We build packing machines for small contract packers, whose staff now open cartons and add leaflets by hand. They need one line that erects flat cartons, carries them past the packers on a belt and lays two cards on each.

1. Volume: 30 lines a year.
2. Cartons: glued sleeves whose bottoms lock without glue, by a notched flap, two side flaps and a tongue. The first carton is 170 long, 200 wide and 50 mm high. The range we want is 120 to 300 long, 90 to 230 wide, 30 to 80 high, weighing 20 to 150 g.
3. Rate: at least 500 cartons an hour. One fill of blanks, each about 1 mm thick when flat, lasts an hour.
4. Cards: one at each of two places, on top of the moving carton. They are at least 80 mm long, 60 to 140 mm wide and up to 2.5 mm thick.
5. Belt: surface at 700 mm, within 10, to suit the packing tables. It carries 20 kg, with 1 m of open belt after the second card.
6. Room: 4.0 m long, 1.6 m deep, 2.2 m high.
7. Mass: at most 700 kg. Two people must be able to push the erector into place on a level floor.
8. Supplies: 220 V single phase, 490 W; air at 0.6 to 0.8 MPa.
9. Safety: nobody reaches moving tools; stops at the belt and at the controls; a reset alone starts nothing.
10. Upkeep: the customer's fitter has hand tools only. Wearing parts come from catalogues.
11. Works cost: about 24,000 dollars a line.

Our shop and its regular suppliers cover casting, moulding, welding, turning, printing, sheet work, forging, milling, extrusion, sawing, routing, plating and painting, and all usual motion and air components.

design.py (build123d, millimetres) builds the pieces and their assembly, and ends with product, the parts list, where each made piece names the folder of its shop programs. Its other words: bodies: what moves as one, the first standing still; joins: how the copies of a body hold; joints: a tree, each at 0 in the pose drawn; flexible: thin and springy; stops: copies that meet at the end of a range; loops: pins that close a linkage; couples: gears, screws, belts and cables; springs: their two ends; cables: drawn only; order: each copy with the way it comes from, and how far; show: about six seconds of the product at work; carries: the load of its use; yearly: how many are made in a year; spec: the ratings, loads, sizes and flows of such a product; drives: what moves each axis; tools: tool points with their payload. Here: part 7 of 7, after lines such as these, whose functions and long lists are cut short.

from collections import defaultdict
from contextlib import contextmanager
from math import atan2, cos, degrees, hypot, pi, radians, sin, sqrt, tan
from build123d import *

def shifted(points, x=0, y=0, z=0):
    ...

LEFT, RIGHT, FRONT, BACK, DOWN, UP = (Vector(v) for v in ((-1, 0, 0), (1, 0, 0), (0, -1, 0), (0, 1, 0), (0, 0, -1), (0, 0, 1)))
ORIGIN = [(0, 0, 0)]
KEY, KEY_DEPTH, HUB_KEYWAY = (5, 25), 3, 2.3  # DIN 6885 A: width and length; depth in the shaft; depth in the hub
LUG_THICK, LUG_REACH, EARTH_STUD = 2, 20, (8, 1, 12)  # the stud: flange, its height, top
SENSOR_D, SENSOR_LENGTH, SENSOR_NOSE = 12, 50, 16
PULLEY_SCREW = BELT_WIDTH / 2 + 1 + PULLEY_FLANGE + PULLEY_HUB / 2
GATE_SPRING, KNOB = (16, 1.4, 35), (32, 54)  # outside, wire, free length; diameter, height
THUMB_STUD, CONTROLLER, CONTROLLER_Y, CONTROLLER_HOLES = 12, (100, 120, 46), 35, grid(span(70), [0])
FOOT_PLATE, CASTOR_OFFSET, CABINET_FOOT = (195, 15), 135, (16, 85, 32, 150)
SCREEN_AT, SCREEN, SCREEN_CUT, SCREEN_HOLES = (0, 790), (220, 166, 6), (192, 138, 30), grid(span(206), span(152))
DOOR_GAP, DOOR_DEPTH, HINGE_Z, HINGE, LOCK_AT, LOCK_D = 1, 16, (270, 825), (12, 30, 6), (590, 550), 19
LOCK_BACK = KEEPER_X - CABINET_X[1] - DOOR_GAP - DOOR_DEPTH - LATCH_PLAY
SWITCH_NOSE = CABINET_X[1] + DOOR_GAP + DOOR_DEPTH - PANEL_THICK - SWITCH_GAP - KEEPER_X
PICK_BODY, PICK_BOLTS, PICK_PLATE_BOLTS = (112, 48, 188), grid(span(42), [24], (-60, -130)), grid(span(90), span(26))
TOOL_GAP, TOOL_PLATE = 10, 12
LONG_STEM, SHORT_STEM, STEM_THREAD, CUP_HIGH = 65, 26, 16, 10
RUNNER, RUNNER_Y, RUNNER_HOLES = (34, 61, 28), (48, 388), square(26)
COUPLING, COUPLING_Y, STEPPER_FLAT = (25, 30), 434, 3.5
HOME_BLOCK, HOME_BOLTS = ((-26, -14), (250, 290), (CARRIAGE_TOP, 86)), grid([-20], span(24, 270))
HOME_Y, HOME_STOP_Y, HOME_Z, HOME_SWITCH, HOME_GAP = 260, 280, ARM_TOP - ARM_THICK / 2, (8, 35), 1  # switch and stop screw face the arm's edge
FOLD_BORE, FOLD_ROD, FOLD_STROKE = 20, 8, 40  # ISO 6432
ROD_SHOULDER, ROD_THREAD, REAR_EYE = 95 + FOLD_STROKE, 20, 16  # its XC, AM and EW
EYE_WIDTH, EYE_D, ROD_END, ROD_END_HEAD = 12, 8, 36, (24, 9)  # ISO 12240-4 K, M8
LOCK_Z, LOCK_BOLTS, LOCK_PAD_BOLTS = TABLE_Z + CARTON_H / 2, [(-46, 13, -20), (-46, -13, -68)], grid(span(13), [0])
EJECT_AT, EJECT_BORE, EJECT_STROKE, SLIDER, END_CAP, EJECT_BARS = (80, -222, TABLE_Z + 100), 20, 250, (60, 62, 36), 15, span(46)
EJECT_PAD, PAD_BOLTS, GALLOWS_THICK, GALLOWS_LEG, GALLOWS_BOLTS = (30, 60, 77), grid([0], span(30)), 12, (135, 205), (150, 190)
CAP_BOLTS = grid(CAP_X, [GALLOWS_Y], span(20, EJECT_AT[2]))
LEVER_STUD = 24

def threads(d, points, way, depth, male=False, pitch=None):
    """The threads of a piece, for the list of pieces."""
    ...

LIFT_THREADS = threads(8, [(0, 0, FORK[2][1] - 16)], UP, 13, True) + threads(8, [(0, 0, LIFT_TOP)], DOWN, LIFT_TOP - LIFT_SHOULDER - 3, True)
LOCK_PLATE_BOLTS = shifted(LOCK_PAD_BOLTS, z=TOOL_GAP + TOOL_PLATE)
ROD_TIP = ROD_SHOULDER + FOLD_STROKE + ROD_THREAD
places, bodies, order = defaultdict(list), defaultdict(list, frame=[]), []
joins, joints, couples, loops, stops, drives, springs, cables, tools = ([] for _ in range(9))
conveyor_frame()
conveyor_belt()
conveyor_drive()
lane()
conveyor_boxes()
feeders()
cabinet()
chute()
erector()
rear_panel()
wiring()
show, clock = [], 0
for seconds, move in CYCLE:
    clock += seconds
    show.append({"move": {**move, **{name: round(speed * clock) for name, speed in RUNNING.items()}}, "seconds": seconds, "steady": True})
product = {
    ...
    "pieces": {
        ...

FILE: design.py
        "Thumb screw": {"bought": "knurled thumb screw M5 x 12, head 21", "finish": "black plastic", "material": "PA6", "grams": 7,
            "threads": threads(5, ORIGIN, DOWN, THUMB_STUD, True)},
        "Gate drum": {"folder": "gate_drum", "material": "aluminium 6061-T6", "finish": "aluminium"},
        "Gate ring": {"bought": "O-ring 28 x 3.5, NBR 70, stretched 3.5%", "finish": "black rubber", "material": "rubber", "grams": 1},
        "Gate fork": {"folder": "gate_fork", "material": "aluminium 6061-T6", "finish": "aluminium"},
        "Lift shaft": {"folder": "lift_shaft", "material": "stainless steel 303", "finish": "stainless steel", "threads": LIFT_THREADS},
        "Gate spring": {"folder": "gate_spring", "material": "stainless steel 304", "finish": "stainless steel"},
        "Gate column": {"folder": "gate_column", "material": "aluminium 6061-T6", "finish": "aluminium"},
        "Gate knob": {"folder": "gate_knob", "material": "aluminium 6061-T6", "finish": "black paint", "threads": threads(8, ORIGIN, UP, KNOB[1])},
        "Knob keeper": {"folder": "knob_keeper", "material": "acetal (POM)", "finish": "white plastic"},
        "Tall stack plate": {"folder": "tall_stack_plate", "material": "stainless steel 304", "finish": "stainless steel"},
        "Guide holder": {"folder": "guide_holder", "material": "aluminium 6061-T6", "finish": "aluminium"},
        "Side guide": {"folder": "side_guide", "material": "stainless steel 304", "finish": "stainless steel"},
        "Right nose cheek": {"folder": "right_nose_cheek", "material": "aluminium 6061-T6", "finish": "aluminium"},
        "Right main cheek": {"folder": "right_main_cheek", "material": "aluminium 6061-T6", "finish": "aluminium"},
        "Feeder base": {"folder": "feeder_base", "material": "aluminium 6061-T6", "finish": "aluminium"},
        "Feeder controller": {"bought": "twin speed controller 220 V 2 x 40 W with trigger inputs", "finish": "grey paint", "material": "ABS",
            "grams": 600},
        "Wide nose roller": {"folder": "wide_nose_roller", "material": "free-cutting steel 11SMnPb30", "finish": "nickel"},
        "Short stack plate": {"folder": "short_stack_plate", "material": "stainless steel 304", "finish": "stainless steel"},
        "Tall side guide": {"folder": "tall_side_guide", "material": "stainless steel 304", "finish": "stainless steel"},
        "Low side guide": {"folder": "low_side_guide", "material": "stainless steel 304", "finish": "stainless steel"},
        "Cable duct": {"folder": "cable_duct", "material": "PVC", "finish": "light grey plastic"},
        "Corner post": {"folder": "corner_post", "material": "mild steel S235", "finish": "#58a12e paint"},
        "Deck pad": {"folder": "deck_pad", "material": "mild steel S235", "finish": "#58a12e paint"},
        "Long frame rail": {"folder": "long_frame_rail", "material": "mild steel S235", "finish": "#58a12e paint"},
        "Short frame rail": {"folder": "short_frame_rail", "material": "mild steel S235", "finish": "#58a12e paint"},
        "Cabinet floor": {"folder": "cabinet_floor", "material": "mild steel S235", "finish": "#58a12e paint"},
        "Board upright": {"folder": "board_upright", "material": "mild steel S235", "finish": "#58a12e paint"},
        "Earth stud": {"bought": "weld stud M6 x 12, ISO 13918, masked when painted", "finish": "copper", "material": "mild steel S235", "grams": 3,
            "threads": threads(6, [(0, 0, EARTH_STUD[2])], DOWN, EARTH_STUD[2] - EARTH_STUD[1], True)},
        "Foot plate": {"folder": "foot_plate", "material": "mild steel S235", "finish": "#58a12e paint",
            "threads": threads(16, ORIGIN, DOWN, FOOT_PLATE[1]) + threads(12, [(CASTOR_OFFSET, 0, 0)], DOWN, FOOT_PLATE[1])},
        "Door keeper": {"folder": "door_keeper", "material": "mild steel S235", "finish": "#58a12e paint"},
        "Hinge base": {"bought": "weld-on hinge leaf 12 x 30, bore 6", "finish": "#58a12e paint", "material": "mild steel S235", "grams": 24},
        "Door switch": {"bought": "inductive safety door switch M12, 24 V, two channels", "finish": "nickel", "material": "brass", "grams": 25,
            "threads": threads(SENSOR_D, ORIGIN, DOWN, SWITCH_NOSE, True, 1)},
        "Door": {"folder": "door", "material": "steel DC01", "finish": "#dedce2 paint"},
        "Door gasket": {"bought": "self-adhesive soft PU foam seal 15 x 20, 2600 long", "finish": "black rubber", "material": "foam", "grams": 65},
        "Hinge pin": {"bought": "headed hinge pin 6 x 55 with a knurled end", "finish": "zinc steel", "material": "steel", "grams": 14},
        "Hinge cap": {"bought": "weld-on hinge leaf 12 x 30, bore 6.1", "finish": "#dedce2 paint", "material": "mild steel S235", "grams": 22},
        "Lock body": {"bought": "quarter-turn cam lock 19", "finish": "chrome", "material": "zinc", "grams": 45,
            "threads": threads(LOCK_D, ORIGIN, DOWN, 14, True, 1)},
        "Lock plug": {"bought": "quarter-turn cam lock 19", "finish": "chrome", "material": "zinc", "grams": 30,
            "threads": threads(5, [(0, 0, LOCK_BACK - 2)], UP, 12)},
        "Lock nut": {"bought": "lock nut M19 x 1", "finish": "zinc steel", "material": "steel", "grams": 9,
            "threads": threads(LOCK_D, ORIGIN, UP, 5, pitch=1)},
        "Lock tongue": {"bought": "ramped tongue 38 for a quarter-turn lock", "finish": "zinc steel", "material": "steel", "grams": 20},
        "Cabinet foot": {"bought": "levelling foot M16 x 110, pad 85", "finish": "chrome", "material": "steel", "grams": 600,
            "threads": threads(16, [(0, 0, CABINET_FOOT[3])], DOWN, 108, True)},
        "Castor fork": {"bought": "heavy swivel castor 75 with M12 stem, 300 kg", "finish": "dark grey paint", "material": "steel", "grams": 620,
            "threads": threads(12, ORIGIN, UP, FOOT_PLATE[1] - 1, True)},
        "Castor wheel": {"bought": "heavy swivel castor 75 with M12 stem, 300 kg", "finish": "#2a1c1c plastic", "material": "PA6", "grams": 150},
        "Mounting board": {"folder": "mounting_board", "material": "mild steel S235", "finish": "zinc steel"},
        "DIN rail": {"bought": "top-hat rail TS35 x 7.5, 400 long", "finish": "zinc steel", "material": "steel", "grams": 140},
        "PLC": {"bought": "PLC 24 V, 24 inputs, 16 outputs, two pulse outputs, with rail clip", "finish": "dark grey plastic", "material": "ABS",
            "grams": 650},
        "PLC extension": {"bought": "PLC extension 24 V, 16 inputs, 8 outputs, with rail clip", "finish": "dark grey plastic", "material": "ABS",
            "grams": 250},
        "Safety relay": {"bought": "safety relay 24 V with six two-channel inputs, with rail clip", "finish": "#e8c010 plastic",
            "material": "ABS", "grams": 300},
        "Power supply": {"bought": "power supply 220 V to 24 V 10 A, with rail clip", "finish": "aluminium", "material": "aluminium", "grams": 900},
        "Leakage breaker": {"bought": "earth-leakage breaker 2-pole 10 A 30 mA, with rail clip", "finish": "white plastic", "material": "PA6",
            "grams": 220},
        "Breaker": {"bought": "circuit breaker C4, with rail clip", "finish": "white plastic", "material": "PA6", "grams": 110},
        "Contactor": {"bought": "contactor 9 A with 24 V coil, with rail clip", "finish": "dark grey plastic", "material": "PA6", "grams": 380},
        "Run contactor": {"bought": "modular contactor 2-pole 16 A with 24 V coil, with rail clip", "finish": "white plastic", "material": "PA6",
            "grams": 130},
        "Relay bank": {"bought": "six interface relays 24 V 5 A, with rail clip", "finish": "#d8862a plastic", "material": "PA6", "grams": 420},
        "Fuse bank": {"bought": "four fuse terminals 24 V, one 5 A and three 2 A, with rail clip", "finish": "black plastic", "material": "PA6",
            "grams": 70},
        "Terminal strip": {"bought": "56 terminals 2.5 mm2 with earth terminals, with rail clip", "finish": "light grey plastic", "material": "PA6",
            "grams": 550},
        "Wiring duct": {"bought": "slotted wiring duct 40 x 50, 440 long", "finish": "light grey plastic", "material": "PVC", "grams": 140},
        "Servo drive": {"bought": "servo drive 220 V 200 W, 1.6 A, 4.8 A peak", "finish": "dark grey plastic", "material": "aluminium", "grams": 900},
        "Stepper drive": {"bought": "stepper drive 24 V 4.2 A", "finish": "black paint", "material": "aluminium", "grams": 280},
        "Front panel": {"folder": "front_panel", "material": "steel DC01", "finish": "#dedce2 paint"},
        "Left panel": {"folder": "left_panel", "material": "steel DC01", "finish": "#dedce2 paint"},
        "Air niche": {"folder": "air_niche", "material": "steel DC01", "finish": "#dedce2 paint"},
        "Niche grommet": {"bought": "rubber grommet for a 26 hole in 2 mm sheet", "finish": "black rubber", "material": "rubber", "grams": 3},
        "Air unit": {"bought": "air unit G3/8: lockable valve, filter, regulator, mist separator, 24 V dump valve", "finish": "dark grey paint",
            "material": "aluminium", "grams": 1500},
        "Cable gland": {"bought": "cable gland M20 x 1.5", "finish": "black plastic", "material": "PA6", "grams": 10,
            "threads": threads(20, ORIGIN, DOWN, 10, True, 1.5)},
        "Gland nut": {"bought": "lock nut M20 x 1.5", "finish": "black plastic", "material": "PA6", "grams": 2,
            "threads": threads(20, ORIGIN, UP, 5, pitch=1.5)},
        "Feeder gland": {"bought": "cable gland M16 x 1.5 for a cable of 4 to 8", "finish": "black plastic", "material": "PA6", "grams": 7,
            "threads": threads(16, ORIGIN, DOWN, 10, True, 1.5)},
        "Feeder gland nut": {"bought": "lock nut M16 x 1.5", "finish": "black plastic", "material": "PA6", "grams": 1,
            "threads": threads(16, ORIGIN, UP, 5, pitch=1.5)},
        "Sensor gland": {"bought": "cable gland M12 x 1.5 for a cable of 3 to 6.5", "finish": "black plastic", "material": "PA6", "grams": 4,
            "threads": threads(12, ORIGIN, DOWN, 10, True, 1.5)},
        "Sensor gland nut": {"bought": "lock nut M12 x 1.5", "finish": "black plastic", "material": "PA6", "grams": 1,
            "threads": threads(12, ORIGIN, UP, 5, pitch=1.5)},
        "Front chute cheek": {"folder": "front_chute_cheek", "material": "stainless steel 304", "finish": "stainless steel"},
        "Rear chute cheek": {"folder": "rear_chute_cheek", "material": "stainless steel 304", "finish": "stainless steel"},
        "Prop foot": {"folder": "prop_foot", "material": "aluminium 6061-T6", "finish": "aluminium"},
        "Deck prop": {"folder": "deck_prop", "material": "stainless steel 304", "finish": "stainless steel"},
        "Cabinet top": {"folder": "cabinet_top", "material": "mild steel S235", "finish": "#58a12e paint"},
        "Deck": {"folder": "deck", "material": "aluminium 6061-T6", "finish": "#58a12e paint"},
        "Chute slide": {"folder": "chute_slide", "material": "stainless steel 304", "finish": "stainless steel"},
        "Slide wall": {"folder": "slide_wall", "material": "stainless steel 304", "finish": "stainless steel"},
        "Slide bracket": {"folder": "slide_bracket", "material": "stainless steel 304", "finish": "stainless steel"},
        "Chute bar": {"folder": "chute_bar", "material": "aluminium 6061-T6", "finish": "aluminium"},
        "Deck grommet": {"bought": "rubber grommet for a 50 hole in 15 mm plate", "finish": "black rubber", "material": "rubber", "grams": 12},
        "Way seal": {"bought": "membrane cable entry IP54 for a 50 hole in 15 mm plate", "finish": "black rubber", "material": "rubber", "grams": 22},
        "Slot seal": {"bought": "membrane cable entry IP54, 50 x 190, for 15 mm plate", "finish": "black rubber", "material": "rubber", "grams": 90},
        "Pick seal": {"bought": "self-adhesive soft PU foam seal 15 x 7, 340 long", "finish": "black rubber", "material": "foam", "grams": 3},
        "Pick cylinder": {"bought": "guided air cylinder, bore 32, stroke 150, two reed switches", "finish": "aluminium", "material": "aluminium",
            "grams": 1900, "threads": threads(8, PICK_BOLTS, FRONT, 14)},
        "Pick slide": {"bought": "guided air cylinder, bore 32, stroke 150, two reed switches", "finish": "steel", "material": "steel", "grams": 1600,
            "threads": threads(6, shifted(PICK_PLATE_BOLTS, z=TOOL_GAP), UP, TOOL_PLATE)},
        "Pick hanger": {"folder": "pick_hanger", "material": "mild steel S235", "finish": "zinc steel"},
        "Pick head": {"folder": "pick_head", "material": "aluminium 6061-T6", "finish": "aluminium"},
        "Long stem": {"bought": "sprung cup stem M10 x 1.5, 55 high, 4 mm push-in fitting, with a valve that shuts if the cup is bare",
            "finish": "brass", "material": "brass", "grams": 48, "threads": threads(10, ORIGIN, DOWN, STEM_THREAD, True)},
        "Large cup": {"bought": "suction cup 30, NBR 45 Shore A", "finish": "black rubber", "material": "rubber", "grams": 2},
        "Buffer post": {"folder": "buffer_post", "material": "mild steel S235", "finish": "zinc steel"},
        "Buffer": {"bought": "rubber buffer 20 x 15 with M6 stud", "finish": "black rubber", "material": "rubber", "grams": 8,
            "threads": threads(6, ORIGIN, DOWN, 14, True)},
        "Magazine post": {"folder": "magazine_post", "material": "stainless steel 304", "finish": "stainless steel"},
        "Guide rail": {"bought": "profile guide rail size 15, 760 long", "finish": "steel", "material": "steel", "grams": 1100},
        "Runner": {"bought": "ball runner block for a profile guide rail size 15", "finish": "steel", "material": "steel", "grams": 220,
            "threads": threads(4, shifted(RUNNER_HOLES, z=RUNNER[2]), DOWN, 7)},
        "Carriage": {"folder": "carriage", "material": "aluminium 6061-T6", "finish": "aluminium"},
        "Stepper mount": {"folder": "stepper_mount", "material": "aluminium 6061-T6", "finish": "aluminium"},
        "Home block": {"folder": "home_block", "material": "aluminium 6061-T6", "finish": "aluminium",
            "threads": threads(HOME_SWITCH[0], [(HOME_BLOCK[0][0], HOME_Y, HOME_Z)], RIGHT, HOME_BLOCK[0][1] - HOME_BLOCK[0][0], pitch=1)},
        "Home switch": {"bought": "inductive proximity switch M8, 24 V PNP, 1.5 mm on all metals", "finish": "nickel", "material": "brass",
            "grams": 12, "threads": threads(HOME_SWITCH[0], ORIGIN, DOWN, HOME_SWITCH[1], True, 1)},
        "Table post": {"folder": "table_post", "material": "aluminium 6061-T6", "finish": "aluminium"},
        "Servo stool": {"folder": "servo_stool", "material": "mild steel S235", "finish": "zinc steel"},
        "Servo motor": {"bought": "servo motor 220 V 200 W, 0.64 N m, 3000 rpm, with encoder and 5:1 planetary gearhead", "finish": "black paint",
            "material": "aluminium", "grams": 1800},
        "Servo output": {"bought": "servo motor 220 V 200 W, 0.64 N m, 3000 rpm, with encoder and 5:1 planetary gearhead", "finish": "steel",
            "material": "steel", "grams": 270},
        "Servo pulley": {"bought": "timing pulley HTD 5M, 24 teeth, bore 14 with keyway", "finish": "aluminium", "material": "aluminium", "grams": 65,
            "threads": threads(5, [(7 + HUB_KEYWAY, 0, PULLEY_SCREW)], RIGHT, 5.7)},
        "Idler pulley": {"bought": "idler pulley HTD 5M, 24 teeth, with ball bearings", "finish": "aluminium", "material": "aluminium", "grams": 55},
        "Idler sleeve": {"bought": "idler pulley HTD 5M, 24 teeth, with ball bearings", "finish": "steel", "material": "steel", "grams": 30},
        "Transfer belt": {"bought": "timing belt HTD 1410-5M-15", "finish": "black rubber", "material": "rubber", "grams": 70},
        "Belt clamp": {"folder": "belt_clamp", "material": "aluminium 6061-T6", "finish": "aluminium"},
        "Clamp plate": {"bought": "toothed clamp plate for a timing belt HTD 5M-15", "finish": "aluminium", "material": "aluminium", "grams": 30},
        "Proximity switch": {"bought": "inductive proximity switch M12, 24 V PNP, 3 mm on all metals", "finish": "nickel", "material": "brass",
            "grams": 25, "threads": threads(SENSOR_D, ORIGIN, DOWN, SENSOR_LENGTH, True, 1)},
        "Tow arm": {"folder": "tow_arm", "material": "aluminium 6061-T6", "finish": "aluminium"},
        "Loop riser": {"folder": "loop_riser", "material": "aluminium 6061-T6", "finish": "aluminium"},
        "Loop clamp": {"bought": "split hose clamp DIN 3015, 13.5 bore", "finish": "black plastic", "material": "PP", "grams": 16},
        "Arm shaft": {"folder": "arm_shaft", "material": "steel C45", "finish": "steel"},
        "Bearing block": {"folder": "bearing_block", "material": "aluminium 6061-T6", "finish": "aluminium"},

        "Coupling": {"bought": "jaw coupling 25 x 30, bores 12 and 8", "finish": "aluminium", "material": "aluminium", "grams": 32,
            "threads": threads(4, [(0, 6, 6)], BACK, 6) + threads(4, [(0, 4, COUPLING[1] - 6)], BACK, 8)},
        "Stepper motor": {"bought": "stepper motor NEMA 23, 3 N m, 4.2 A", "finish": "black paint", "material": "steel", "grams": 1300},
        "Stepper rotor": {"bought": "stepper motor NEMA 23, 3 N m, 4.2 A", "finish": "steel", "material": "steel", "grams": 400},
        "Arm hub": {"folder": "arm_hub", "material": "aluminium 6061-T6", "finish": "aluminium"},
        "Opening arm": {"folder": "opening_arm", "material": "aluminium 6061-T6", "finish": "aluminium"},
        "Short stem": {"bought": "sprung cup stem M10 x 1.5, 16 high, 4 mm push-in fitting, with a valve that shuts if the cup is bare",
            "finish": "brass", "material": "brass", "grams": 28, "threads": threads(10, ORIGIN, DOWN, STEM_THREAD, True)},
        "Small cup": {"bought": "suction cup 20, NBR 45 Shore A", "finish": "black rubber", "material": "rubber", "grams": 1},
        "Carton table": {"folder": "carton_table", "material": "aluminium 6061-T6", "finish": "aluminium"},
        "Back stop": {"folder": "back_stop", "material": "aluminium 6061-T6", "finish": "aluminium"},
        "Folder base": {"folder": "folder_base", "material": "mild steel S235", "finish": "zinc steel"},
        "Side shaft": {"folder": "side_shaft", "material": "steel C45", "finish": "steel"},
        "Crank": {"folder": "crank", "material": "steel C45", "finish": "blackened steel"},
        "Stop block": {"folder": "stop_block", "material": "mild steel S235", "finish": "zinc steel"},
        "Pivot post": {"folder": "pivot_post", "material": "free-cutting steel 11SMnPb30", "finish": "zinc steel"},
        "Shoulder screw": {"bought": "shoulder screw ISO 7379 8 x 12, M6", "finish": "blackened steel", "material": "steel", "grams": 12,
            "threads": threads(6, ORIGIN, DOWN, 11, True)},
        "Pivot screw": {"bought": "shoulder screw ISO 7379 8 x 16, M6", "finish": "blackened steel", "material": "steel", "grams": 14,
            "threads": threads(6, ORIGIN, DOWN, 11, True)},
        "Blade hub": {"folder": "blade_hub", "material": "aluminium 6061-T6", "finish": "aluminium"},
        "Side blade": {"folder": "side_blade", "material": "stainless steel 304", "finish": "stainless steel"},
        "Nut plate": {"folder": "nut_plate", "material": "mild steel S235", "finish": "zinc steel"},
        "Upright foot": {"folder": "upright_foot", "material": "mild steel S235", "finish": "zinc steel"},
        "Folder upright": {"folder": "folder_upright", "material": "mild steel S235", "finish": "zinc steel"},
        "Flap shaft": {"folder": "flap_shaft", "material": "steel C45", "finish": "steel"},
        "Flap cylinder": {"bought": "air cylinder ISO 6432, bore 20, stroke 40, two reed switches", "finish": "stainless steel",
            "material": "aluminium", "grams": 160},
        "Flap piston": {"bought": "air cylinder ISO 6432, bore 20, stroke 40, two reed switches", "finish": "chrome", "material": "steel",
            "grams": 50, "threads": threads(FOLD_ROD, [(ROD_TIP, 0, 0)], LEFT, ROD_THREAD, True)},
        "Flap rod end": {"bought": "rod end ISO 12240-4 K, M8, eye 8", "finish": "zinc steel", "material": "steel", "grams": 42,
            "threads": threads(8, [(-ROD_END, 0, 0)], RIGHT, 16)},
        "Flap blade": {"folder": "flap_blade", "material": "stainless steel 304", "finish": "stainless steel"},
        "Lock cylinder": {"bought": "guided air cylinder, bore 25, stroke 75, two reed switches", "finish": "aluminium", "material": "aluminium",
            "grams": 880, "threads": threads(6, LOCK_BOLTS, RIGHT, 14)},
        "Lock slide": {"bought": "guided air cylinder, bore 25, stroke 75, two reed switches", "finish": "steel", "material": "steel", "grams": 780,
            "threads": threads(4, LOCK_PLATE_BOLTS, DOWN, TOOL_PLATE - 1)},
        "Lock pad": {"folder": "lock_pad", "material": "acetal (POM)", "finish": "white plastic"},
        "Stand strap": {"folder": "stand_strap", "material": "mild steel S235", "finish": "zinc steel"},
        "Ejector cylinder": {"bought": "rodless air cylinder with guide rods, bore 20, stroke 250, two reed switches", "finish": "aluminium",
            "material": "aluminium", "grams": 750, "threads": threads(5, shifted(CAP_BOLTS, *-Vector(EJECT_AT)), FRONT, 12)},
        "Ejector slider": {"bought": "rodless air cylinder with guide rods, bore 20, stroke 250, two reed switches", "finish": "aluminium",
            "material": "aluminium", "grams": 330, "threads": threads(5, shifted(PAD_BOLTS, z=-SLIDER[2] / 2), UP, 12)},
        "Eject pad": {"folder": "eject_pad", "material": "acetal (POM)", "finish": "white plastic"},
        "Ejector gallows": {"folder": "ejector_gallows", "material": "mild steel S235", "finish": "zinc steel"},
        "Valve terminal": {"bought": "valve terminal with nine 5/2 solenoid valves, 24 V 1 W each, flow controls and 16 sensor inputs",
            "finish": "white paint", "material": "aluminium", "grams": 1300},
        "Vacuum generator": {"bought": "vacuum generator with filter and vacuum switch 24 V, 60 L/min", "finish": "dark grey plastic",
            "material": "aluminium", "grams": 190},
        "Guard post": {"folder": "guard_post", "material": "mild steel S235", "finish": "#e6e3e6 paint"},
        "Guard end rail": {"folder": "guard_end_rail", "material": "mild steel S235", "finish": "#e6e3e6 paint"},
        "End mesh frame": {"folder": "end_mesh_frame", "material": "mild steel S235", "finish": "#e6e3e6 paint"},
        "End mesh": {"bought": "welded steel wire mesh 25 x 25 x 3, 828 x 178", "finish": "#e6e3e6 paint", "material": "mild steel S235",
            "grams": 720},
        "Guard side rail": {"folder": "guard_side_rail", "material": "mild steel S235", "finish": "#e6e3e6 paint"},
        "Side mesh frame": {"folder": "side_mesh_frame", "material": "mild steel S235", "finish": "#e6e3e6 paint"},
        "Side mesh": {"bought": "welded steel wire mesh 25 x 25 x 3, 1278 x 178", "finish": "#e6e3e6 paint", "material": "mild steel S235",
            "grams": 1100},
        "Guard tab": {"folder": "guard_tab", "material": "mild steel S235", "finish": "#e6e3e6 paint"},
        "Lid bar": {"folder": "lid_bar", "material": "mild steel S235", "finish": "#e6e3e6 paint"},
        "Hinge bar": {"folder": "hinge_bar", "material": "mild steel S235", "finish": "#e6e3e6 paint"},
        "Lid ledge": {"folder": "lid_ledge", "material": "mild steel S235", "finish": "#e6e3e6 paint"},
        "Switch pad": {"folder": "switch_pad", "material": "mild steel S235", "finish": "#e6e3e6 paint"},
        "Front guard floor": {"folder": "front_guard_floor", "material": "mild steel S235", "finish": "#e6e3e6 paint"},
        "Side guard floor": {"folder": "side_guard_floor", "material": "mild steel S235", "finish": "#e6e3e6 paint"},
        "Curtain pad": {"folder": "curtain_pad", "material": "mild steel S235", "finish": "#e6e3e6 paint"},
        "Tube cap": {"bought": "ribbed plastic end cap for square tube 20 x 2", "finish": "#e6e3e6 plastic", "material": "LDPE", "grams": 2},
        "Light curtain": {"bought": "safety light curtain 24 V, 160 high, sender or receiver", "finish": "#e8c010 paint", "material": "aluminium",
            "grams": 160},
        "Front lid": {"folder": "front_lid", "material": "PC", "finish": "clear"},
        "Rear lid": {"folder": "rear_lid", "material": "PC", "finish": "clear"},
        "Throat lid": {"folder": "throat_lid", "material": "PC", "finish": "clear"},
        "Left lid": {"folder": "left_lid", "material": "PC", "finish": "clear"},
        "Right lid": {"folder": "right_lid", "material": "PC", "finish": "clear"},
        "Hatch": {"folder": "hatch", "material": "PC", "finish": "clear"},
        "Hatch hinge base": {"bought": "friction hinge 50 x 56, 1.5 N m, with a stop at 90 degrees", "finish": "black paint",
            "material": "zinc", "grams": 55},
        "Hatch hinge leaf": {"bought": "friction hinge 50 x 56, 1.5 N m, with a stop at 90 degrees", "finish": "black paint",
            "material": "zinc", "grams": 40},
        "Hatch switch": {"bought": "coded magnetic safety switch 24 V, two channels", "finish": "black plastic", "material": "PA6", "grams": 30},
        "Hatch actuator": {"bought": "coded magnet for a safety switch", "finish": "black plastic", "material": "PA6", "grams": 25},
        "Magazine plate": {"folder": "magazine_plate", "material": "aluminium 6061-T6", "finish": "aluminium"},
        "Junction box": {"bought": "sensor junction box 24 V, eight ways", "finish": "#4a3a34 plastic", "material": "PA6", "grams": 110},
        "Stack sensor": {"bought": "two-channel photoelectric safety sensor 24 V for the magazine's stack", "finish": "#1f6fc0 plastic",
            "material": "ABS", "grams": 70},
        "Front stack guide": {"folder": "front_stack_guide", "material": "stainless steel 304", "finish": "stainless steel"},
        "Guide rod": {"folder": "guide_rod", "material": "stainless steel 304", "finish": "stainless steel"},
        "Guide lip": {"folder": "guide_lip", "material": "stainless steel 304", "finish": "stainless steel"},
        "Guide bracket": {"folder": "guide_bracket", "material": "aluminium 6061-T6", "finish": "aluminium"},
        "Rod collar": {"folder": "rod_collar", "material": "aluminium 6061-T6", "finish": "aluminium"},
        "Clamp lever": {"bought": "adjustable clamp lever M6 x 24", "finish": "black paint", "material": "zinc", "grams": 35,
            "threads": threads(6, ORIGIN, DOWN, LEVER_STUD, True)},
        "Rear stack guide": {"folder": "rear_stack_guide", "material": "stainless steel 304", "finish": "stainless steel"},
        "Clamp bar": {"folder": "clamp_bar", "material": "aluminium 6061-T6", "finish": "aluminium"},
        "Stack rod": {"folder": "stack_rod", "material": "stainless steel 304", "finish": "stainless steel"},
        "Side arm": {"folder": "side_arm", "material": "stainless steel 304", "finish": "stainless steel"},
        "Rod lip": {"folder": "rod_lip", "material": "stainless steel 304", "finish": "stainless steel"},
        "Left rod foot": {"folder": "left_rod_foot", "material": "stainless steel 304", "finish": "stainless steel"},
        "Rear panel": {"folder": "rear_panel", "material": "steel DC01", "finish": "#dedce2 paint"},
        "Touch screen": {"bought": "7 inch touch screen 24 V 7 W", "finish": "black plastic", "material": "ABS", "grams": 650,
            "threads": threads(4, SCREEN_HOLES, UP, SCREEN[2] - 1)},
        "Push button": {"bought": "push button 22, one NO contact", "finish": "green plastic", "material": "PA6", "grams": 25,
            "threads": threads(22, ORIGIN, DOWN, 38, True, 1.5)},
        "Button nut": {"bought": "lock nut M22 x 1.5", "finish": "black plastic", "material": "PA6", "grams": 2,
            "threads": threads(22, ORIGIN, UP, 5, pitch=1.5)},
        "Rear stop button": {"bought": "emergency stop button 22, two NC contacts", "finish": "#c8202c plastic", "material": "PA6", "grams": 45,
            "threads": threads(22, ORIGIN, DOWN, 38, True, 1.5)},
        "Isolator": {"bought": "main isolator switch 2-pole 250 V 16 A, 22 mm mounting", "finish": "#e8c010 plastic", "material": "PA6", "grams": 90,
            "threads": threads(22, ORIGIN, DOWN, 38, True, 1.5)},
        "Mains plug": {"bought": "mains plug IEC 60309 2P+E, 230 V 16 A, with cord grip", "finish": "#1f4fa0 plastic", "material": "PA6",
            "grams": 130},
        "Cable tie": {"bought": "cable tie 3.6 wide", "finish": "white plastic", "material": "PA6", "grams": 1, "flexible": True},
        "Dowel": {"bought": "ISO2338 5x16"},
        "Bearing 626": {"bought": "BEARING 626"},
        "Bearing 698 inner ring": {"bought": "BEARING 698"},
        "Bearing 698 outer ring": {"bought": "BEARING 698"},
        "Bearing 6001 inner ring": {"bought": "BEARING 6001"},
        "Bearing 6001 outer ring": {"bought": "BEARING 6001"},
        "Bearing 6202 inner ring": {"bought": "BEARING 6202"},
        "Bearing 6202 outer ring": {"bought": "BEARING 6202"},
        "Button screw M4x6": {"bought": "ISO7380 M4x6"},
        "Button screw M4x10": {"bought": "ISO7380 M4x10"},
        "Button screw M5x8": {"bought": "ISO7380 M5x8"},
        "Button screw M5x10": {"bought": "ISO7380 M5x10"},
        "Button screw M5x12": {"bought": "ISO7380 M5x12"},
        "Button screw M5x16": {"bought": "ISO7380 M5x16"},
        "Button screw M5x25": {"bought": "ISO7380 M5x25"},
        "Button screw M6x16": {"bought": "ISO7380 M6x16"},
        "Button screw M6x40": {"bought": "ISO7380 M6x40"},
        "Cap screw M4x6": {"bought": "ISO4762 M4x6"},
        "Cap screw M4x8": {"bought": "ISO4762 M4x8"},
        "Cap screw M4x12": {"bought": "ISO4762 M4x12"},
        "Cap screw M4x16": {"bought": "ISO4762 M4x16"},
        "Cap screw M4x20": {"bought": "ISO4762 M4x20"},
        "Cap screw M4x30": {"bought": "ISO4762 M4x30"},
        "Cap screw M4x45": {"bought": "ISO4762 M4x45"},
        "Cap screw M5x12": {"bought": "ISO4762 M5x12"},
        "Cap screw M5x16": {"bought": "ISO4762 M5x16"},
        "Cap screw M5x20": {"bought": "ISO4762 M5x20"},
        "Cap screw M5x25": {"bought": "ISO4762 M5x25"},
        "Cap screw M5x45": {"bought": "ISO4762 M5x45"},
        "Cap screw M5x50": {"bought": "ISO4762 M5x50"},
        "Cap screw M6x10": {"bought": "ISO4762 M6x10"},
        "Cap screw M6x12": {"bought": "ISO4762 M6x12"},
        "Cap screw M6x16": {"bought": "ISO4762 M6x16"},
        "Cap screw M6x20": {"bought": "ISO4762 M6x20"},
        "Cap screw M6x25": {"bought": "ISO4762 M6x25"},
        "Cap screw M6x30": {"bought": "ISO4762 M6x30"},
        "Cap screw M6x35": {"bought": "ISO4762 M6x35"},
        "Cap screw M8x16": {"bought": "ISO4762 M8x16"},
        "Cap screw M8x20": {"bought": "ISO4762 M8x20"},
        "Cap screw M8x30": {"bought": "ISO4762 M8x30"},
        "Cap screw M8x35": {"bought": "ISO4762 M8x35"},
        "Cap screw M8x40": {"bought": "ISO4762 M8x40"},
        "Cap screw M8x45": {"bought": "ISO4762 M8x45"},
        "Cap screw M8x50": {"bought": "ISO4762 M8x50"},
        "Cap screw M10x45": {"bought": "ISO4762 M10x45"},
        "Countersunk screw M3x10": {"bought": "ISO10642 M3x10"},
        "Countersunk screw M5x16": {"bought": "ISO10642 M5x16"},
        "Countersunk screw M5x25": {"bought": "ISO10642 M5x25"},
        "Countersunk screw M6x20": {"bought": "ISO10642 M6x20"},
        "Countersunk screw M6x25": {"bought": "ISO10642 M6x25"},
        "Countersunk screw M6x30": {"bought": "ISO10642 M6x30"},
        "Countersunk screw M8x30": {"bought": "ISO10642 M8x30"},
        "Hex bolt M8x30": {"bought": "ISO4017 M8x30"},
        "Hex bolt M8x100": {"bought": "ISO4017 M8x100"},
        "Nut M4": {"bought": "ISO4032 M4"},
        "Nut M5": {"bought": "ISO4032 M5"},
        "Nut M6": {"bought": "ISO4032 M6"},
        "Nut M8": {"bought": "ISO4032 M8"},
        "Nut M12": {"bought": "ISO4032 M12"},
        "Nut M16": {"bought": "ISO4032 M16"},
        "Set screw M4x6": {"bought": "ISO4026 M4x6"},
        "Set screw M5x6": {"bought": "ISO4026 M5x6"},
        "Set screw M5x8": {"bought": "ISO4026 M5x8"},
        "Set screw M6x8": {"bought": "ISO4026 M6x8"},
        "Set screw M6x10": {"bought": "ISO4026 M6x10"},
        "Set screw M6x30": {"bought": "ISO4026 M6x30"},
        "Set screw M6x40": {"bought": "ISO4026 M6x40"},
        "Set screw M8x25": {"bought": "ISO4026 M8x25"},
        "Thin nut M8x1": {"bought": "ISO4035 M8x1"},
        "Thin nut M10": {"bought": "ISO4035 M10"},
        "Thin nut M12x1": {"bought": "ISO4035 M12x1"},
        "Washer M4": {"bought": "ISO7089 M4"},
        "Washer M6": {"bought": "ISO7089 M6"},
    },
    "bodies": bodies,
    "joins": joins,
    # Set screws, rod ends and all screws on moving links have thread locker.
    "joints": joints,
    "stops": stops,
    "loops": loops,
    "couples": couples,
    "springs": springs,
    "drives": drives,
    "tools": tools,
    # Mains, 220 V 10 A: plug, cord, rear gland, isolator, earth-leakage breaker, three C4 breakers.
    # Earth: the cord's core goes to the earth terminals, and from there a wire each to board, frame, deck, door and the three panels;
    #   conveyor and feeders take theirs from the earth core of their own cables.
    # Breaker 1: the 24 V 10 A supply and its fuses: 2 A each for PLC and screen, safety relay, and sensors and valves;
    #   5 A through both contactors for the stepper drive.
    # Breaker 2, through both contactors: the servo drive (4.8 A peak), with a motor cable and an encoder cable to the transfer servo.
    # Breaker 3, through both contactors and the run contactor: the black bundle to the line junction box, then motor switch, white box
    #   and conveyor motor (0.9 A); and a cable to each feeder's controller, which drives its two motors (0.3 A each) and reads its card eye
    #   and its lane eye. The PLC closes the run contactor on Start only, and opens it on Stop or a safety stop, so that Reset moves nothing.
    # Stepper drive (4.2 A): one cable through the clamped loop to the opening arm's motor. No axis has or needs a brake.
    # Safety relay: inputs from both stop buttons, the reset button, the door switch, the hatch switch, the stack sensor (through the
    #   junction box: the stack shuts the throat lid, so nothing runs without it) and the light curtain, a second guard under the screwed
    #   rear lid; it drops both contactors and the air dump valve.
    # PLC: pulses to both drives; inputs from start, stop, the carriage's home and rear limit switches, the opening arm's home switch
    #   (through the loop), the chute eye and the vacuum switches. After each stop, Start first homes arm and carriage.
    #   The valve terminal's cable carries nine coils, the reed switches of seven cylinders and the carriage's front limit switch.
    # Control lead, from the bundle's cores in the line junction box to the white box: 24 V for the end eye and its stop relay, and the
    #   belt-running signal back to the PLC. A carton under the end eye stops the belt, and the erector waits.
    # Air, 0.6 MPa: air unit, valve terminal, two hoses to each cylinder, and one to each vacuum generator, which serves four cups.
    #   The air is oil-free, for the generators' sake; valves and cylinders are greased for life.
    "cables": cables,
    "order": order,
    "show": show,
    "carries": [{"on": ["Slider bed-1", "Slider bed-2"], "newtons": 200}],
    # The erector takes 300 W, and the gearmotors of conveyor and feeders 190 W.
    "spec": {"grams": 620000, "volts": 220, "watts": 490},
}
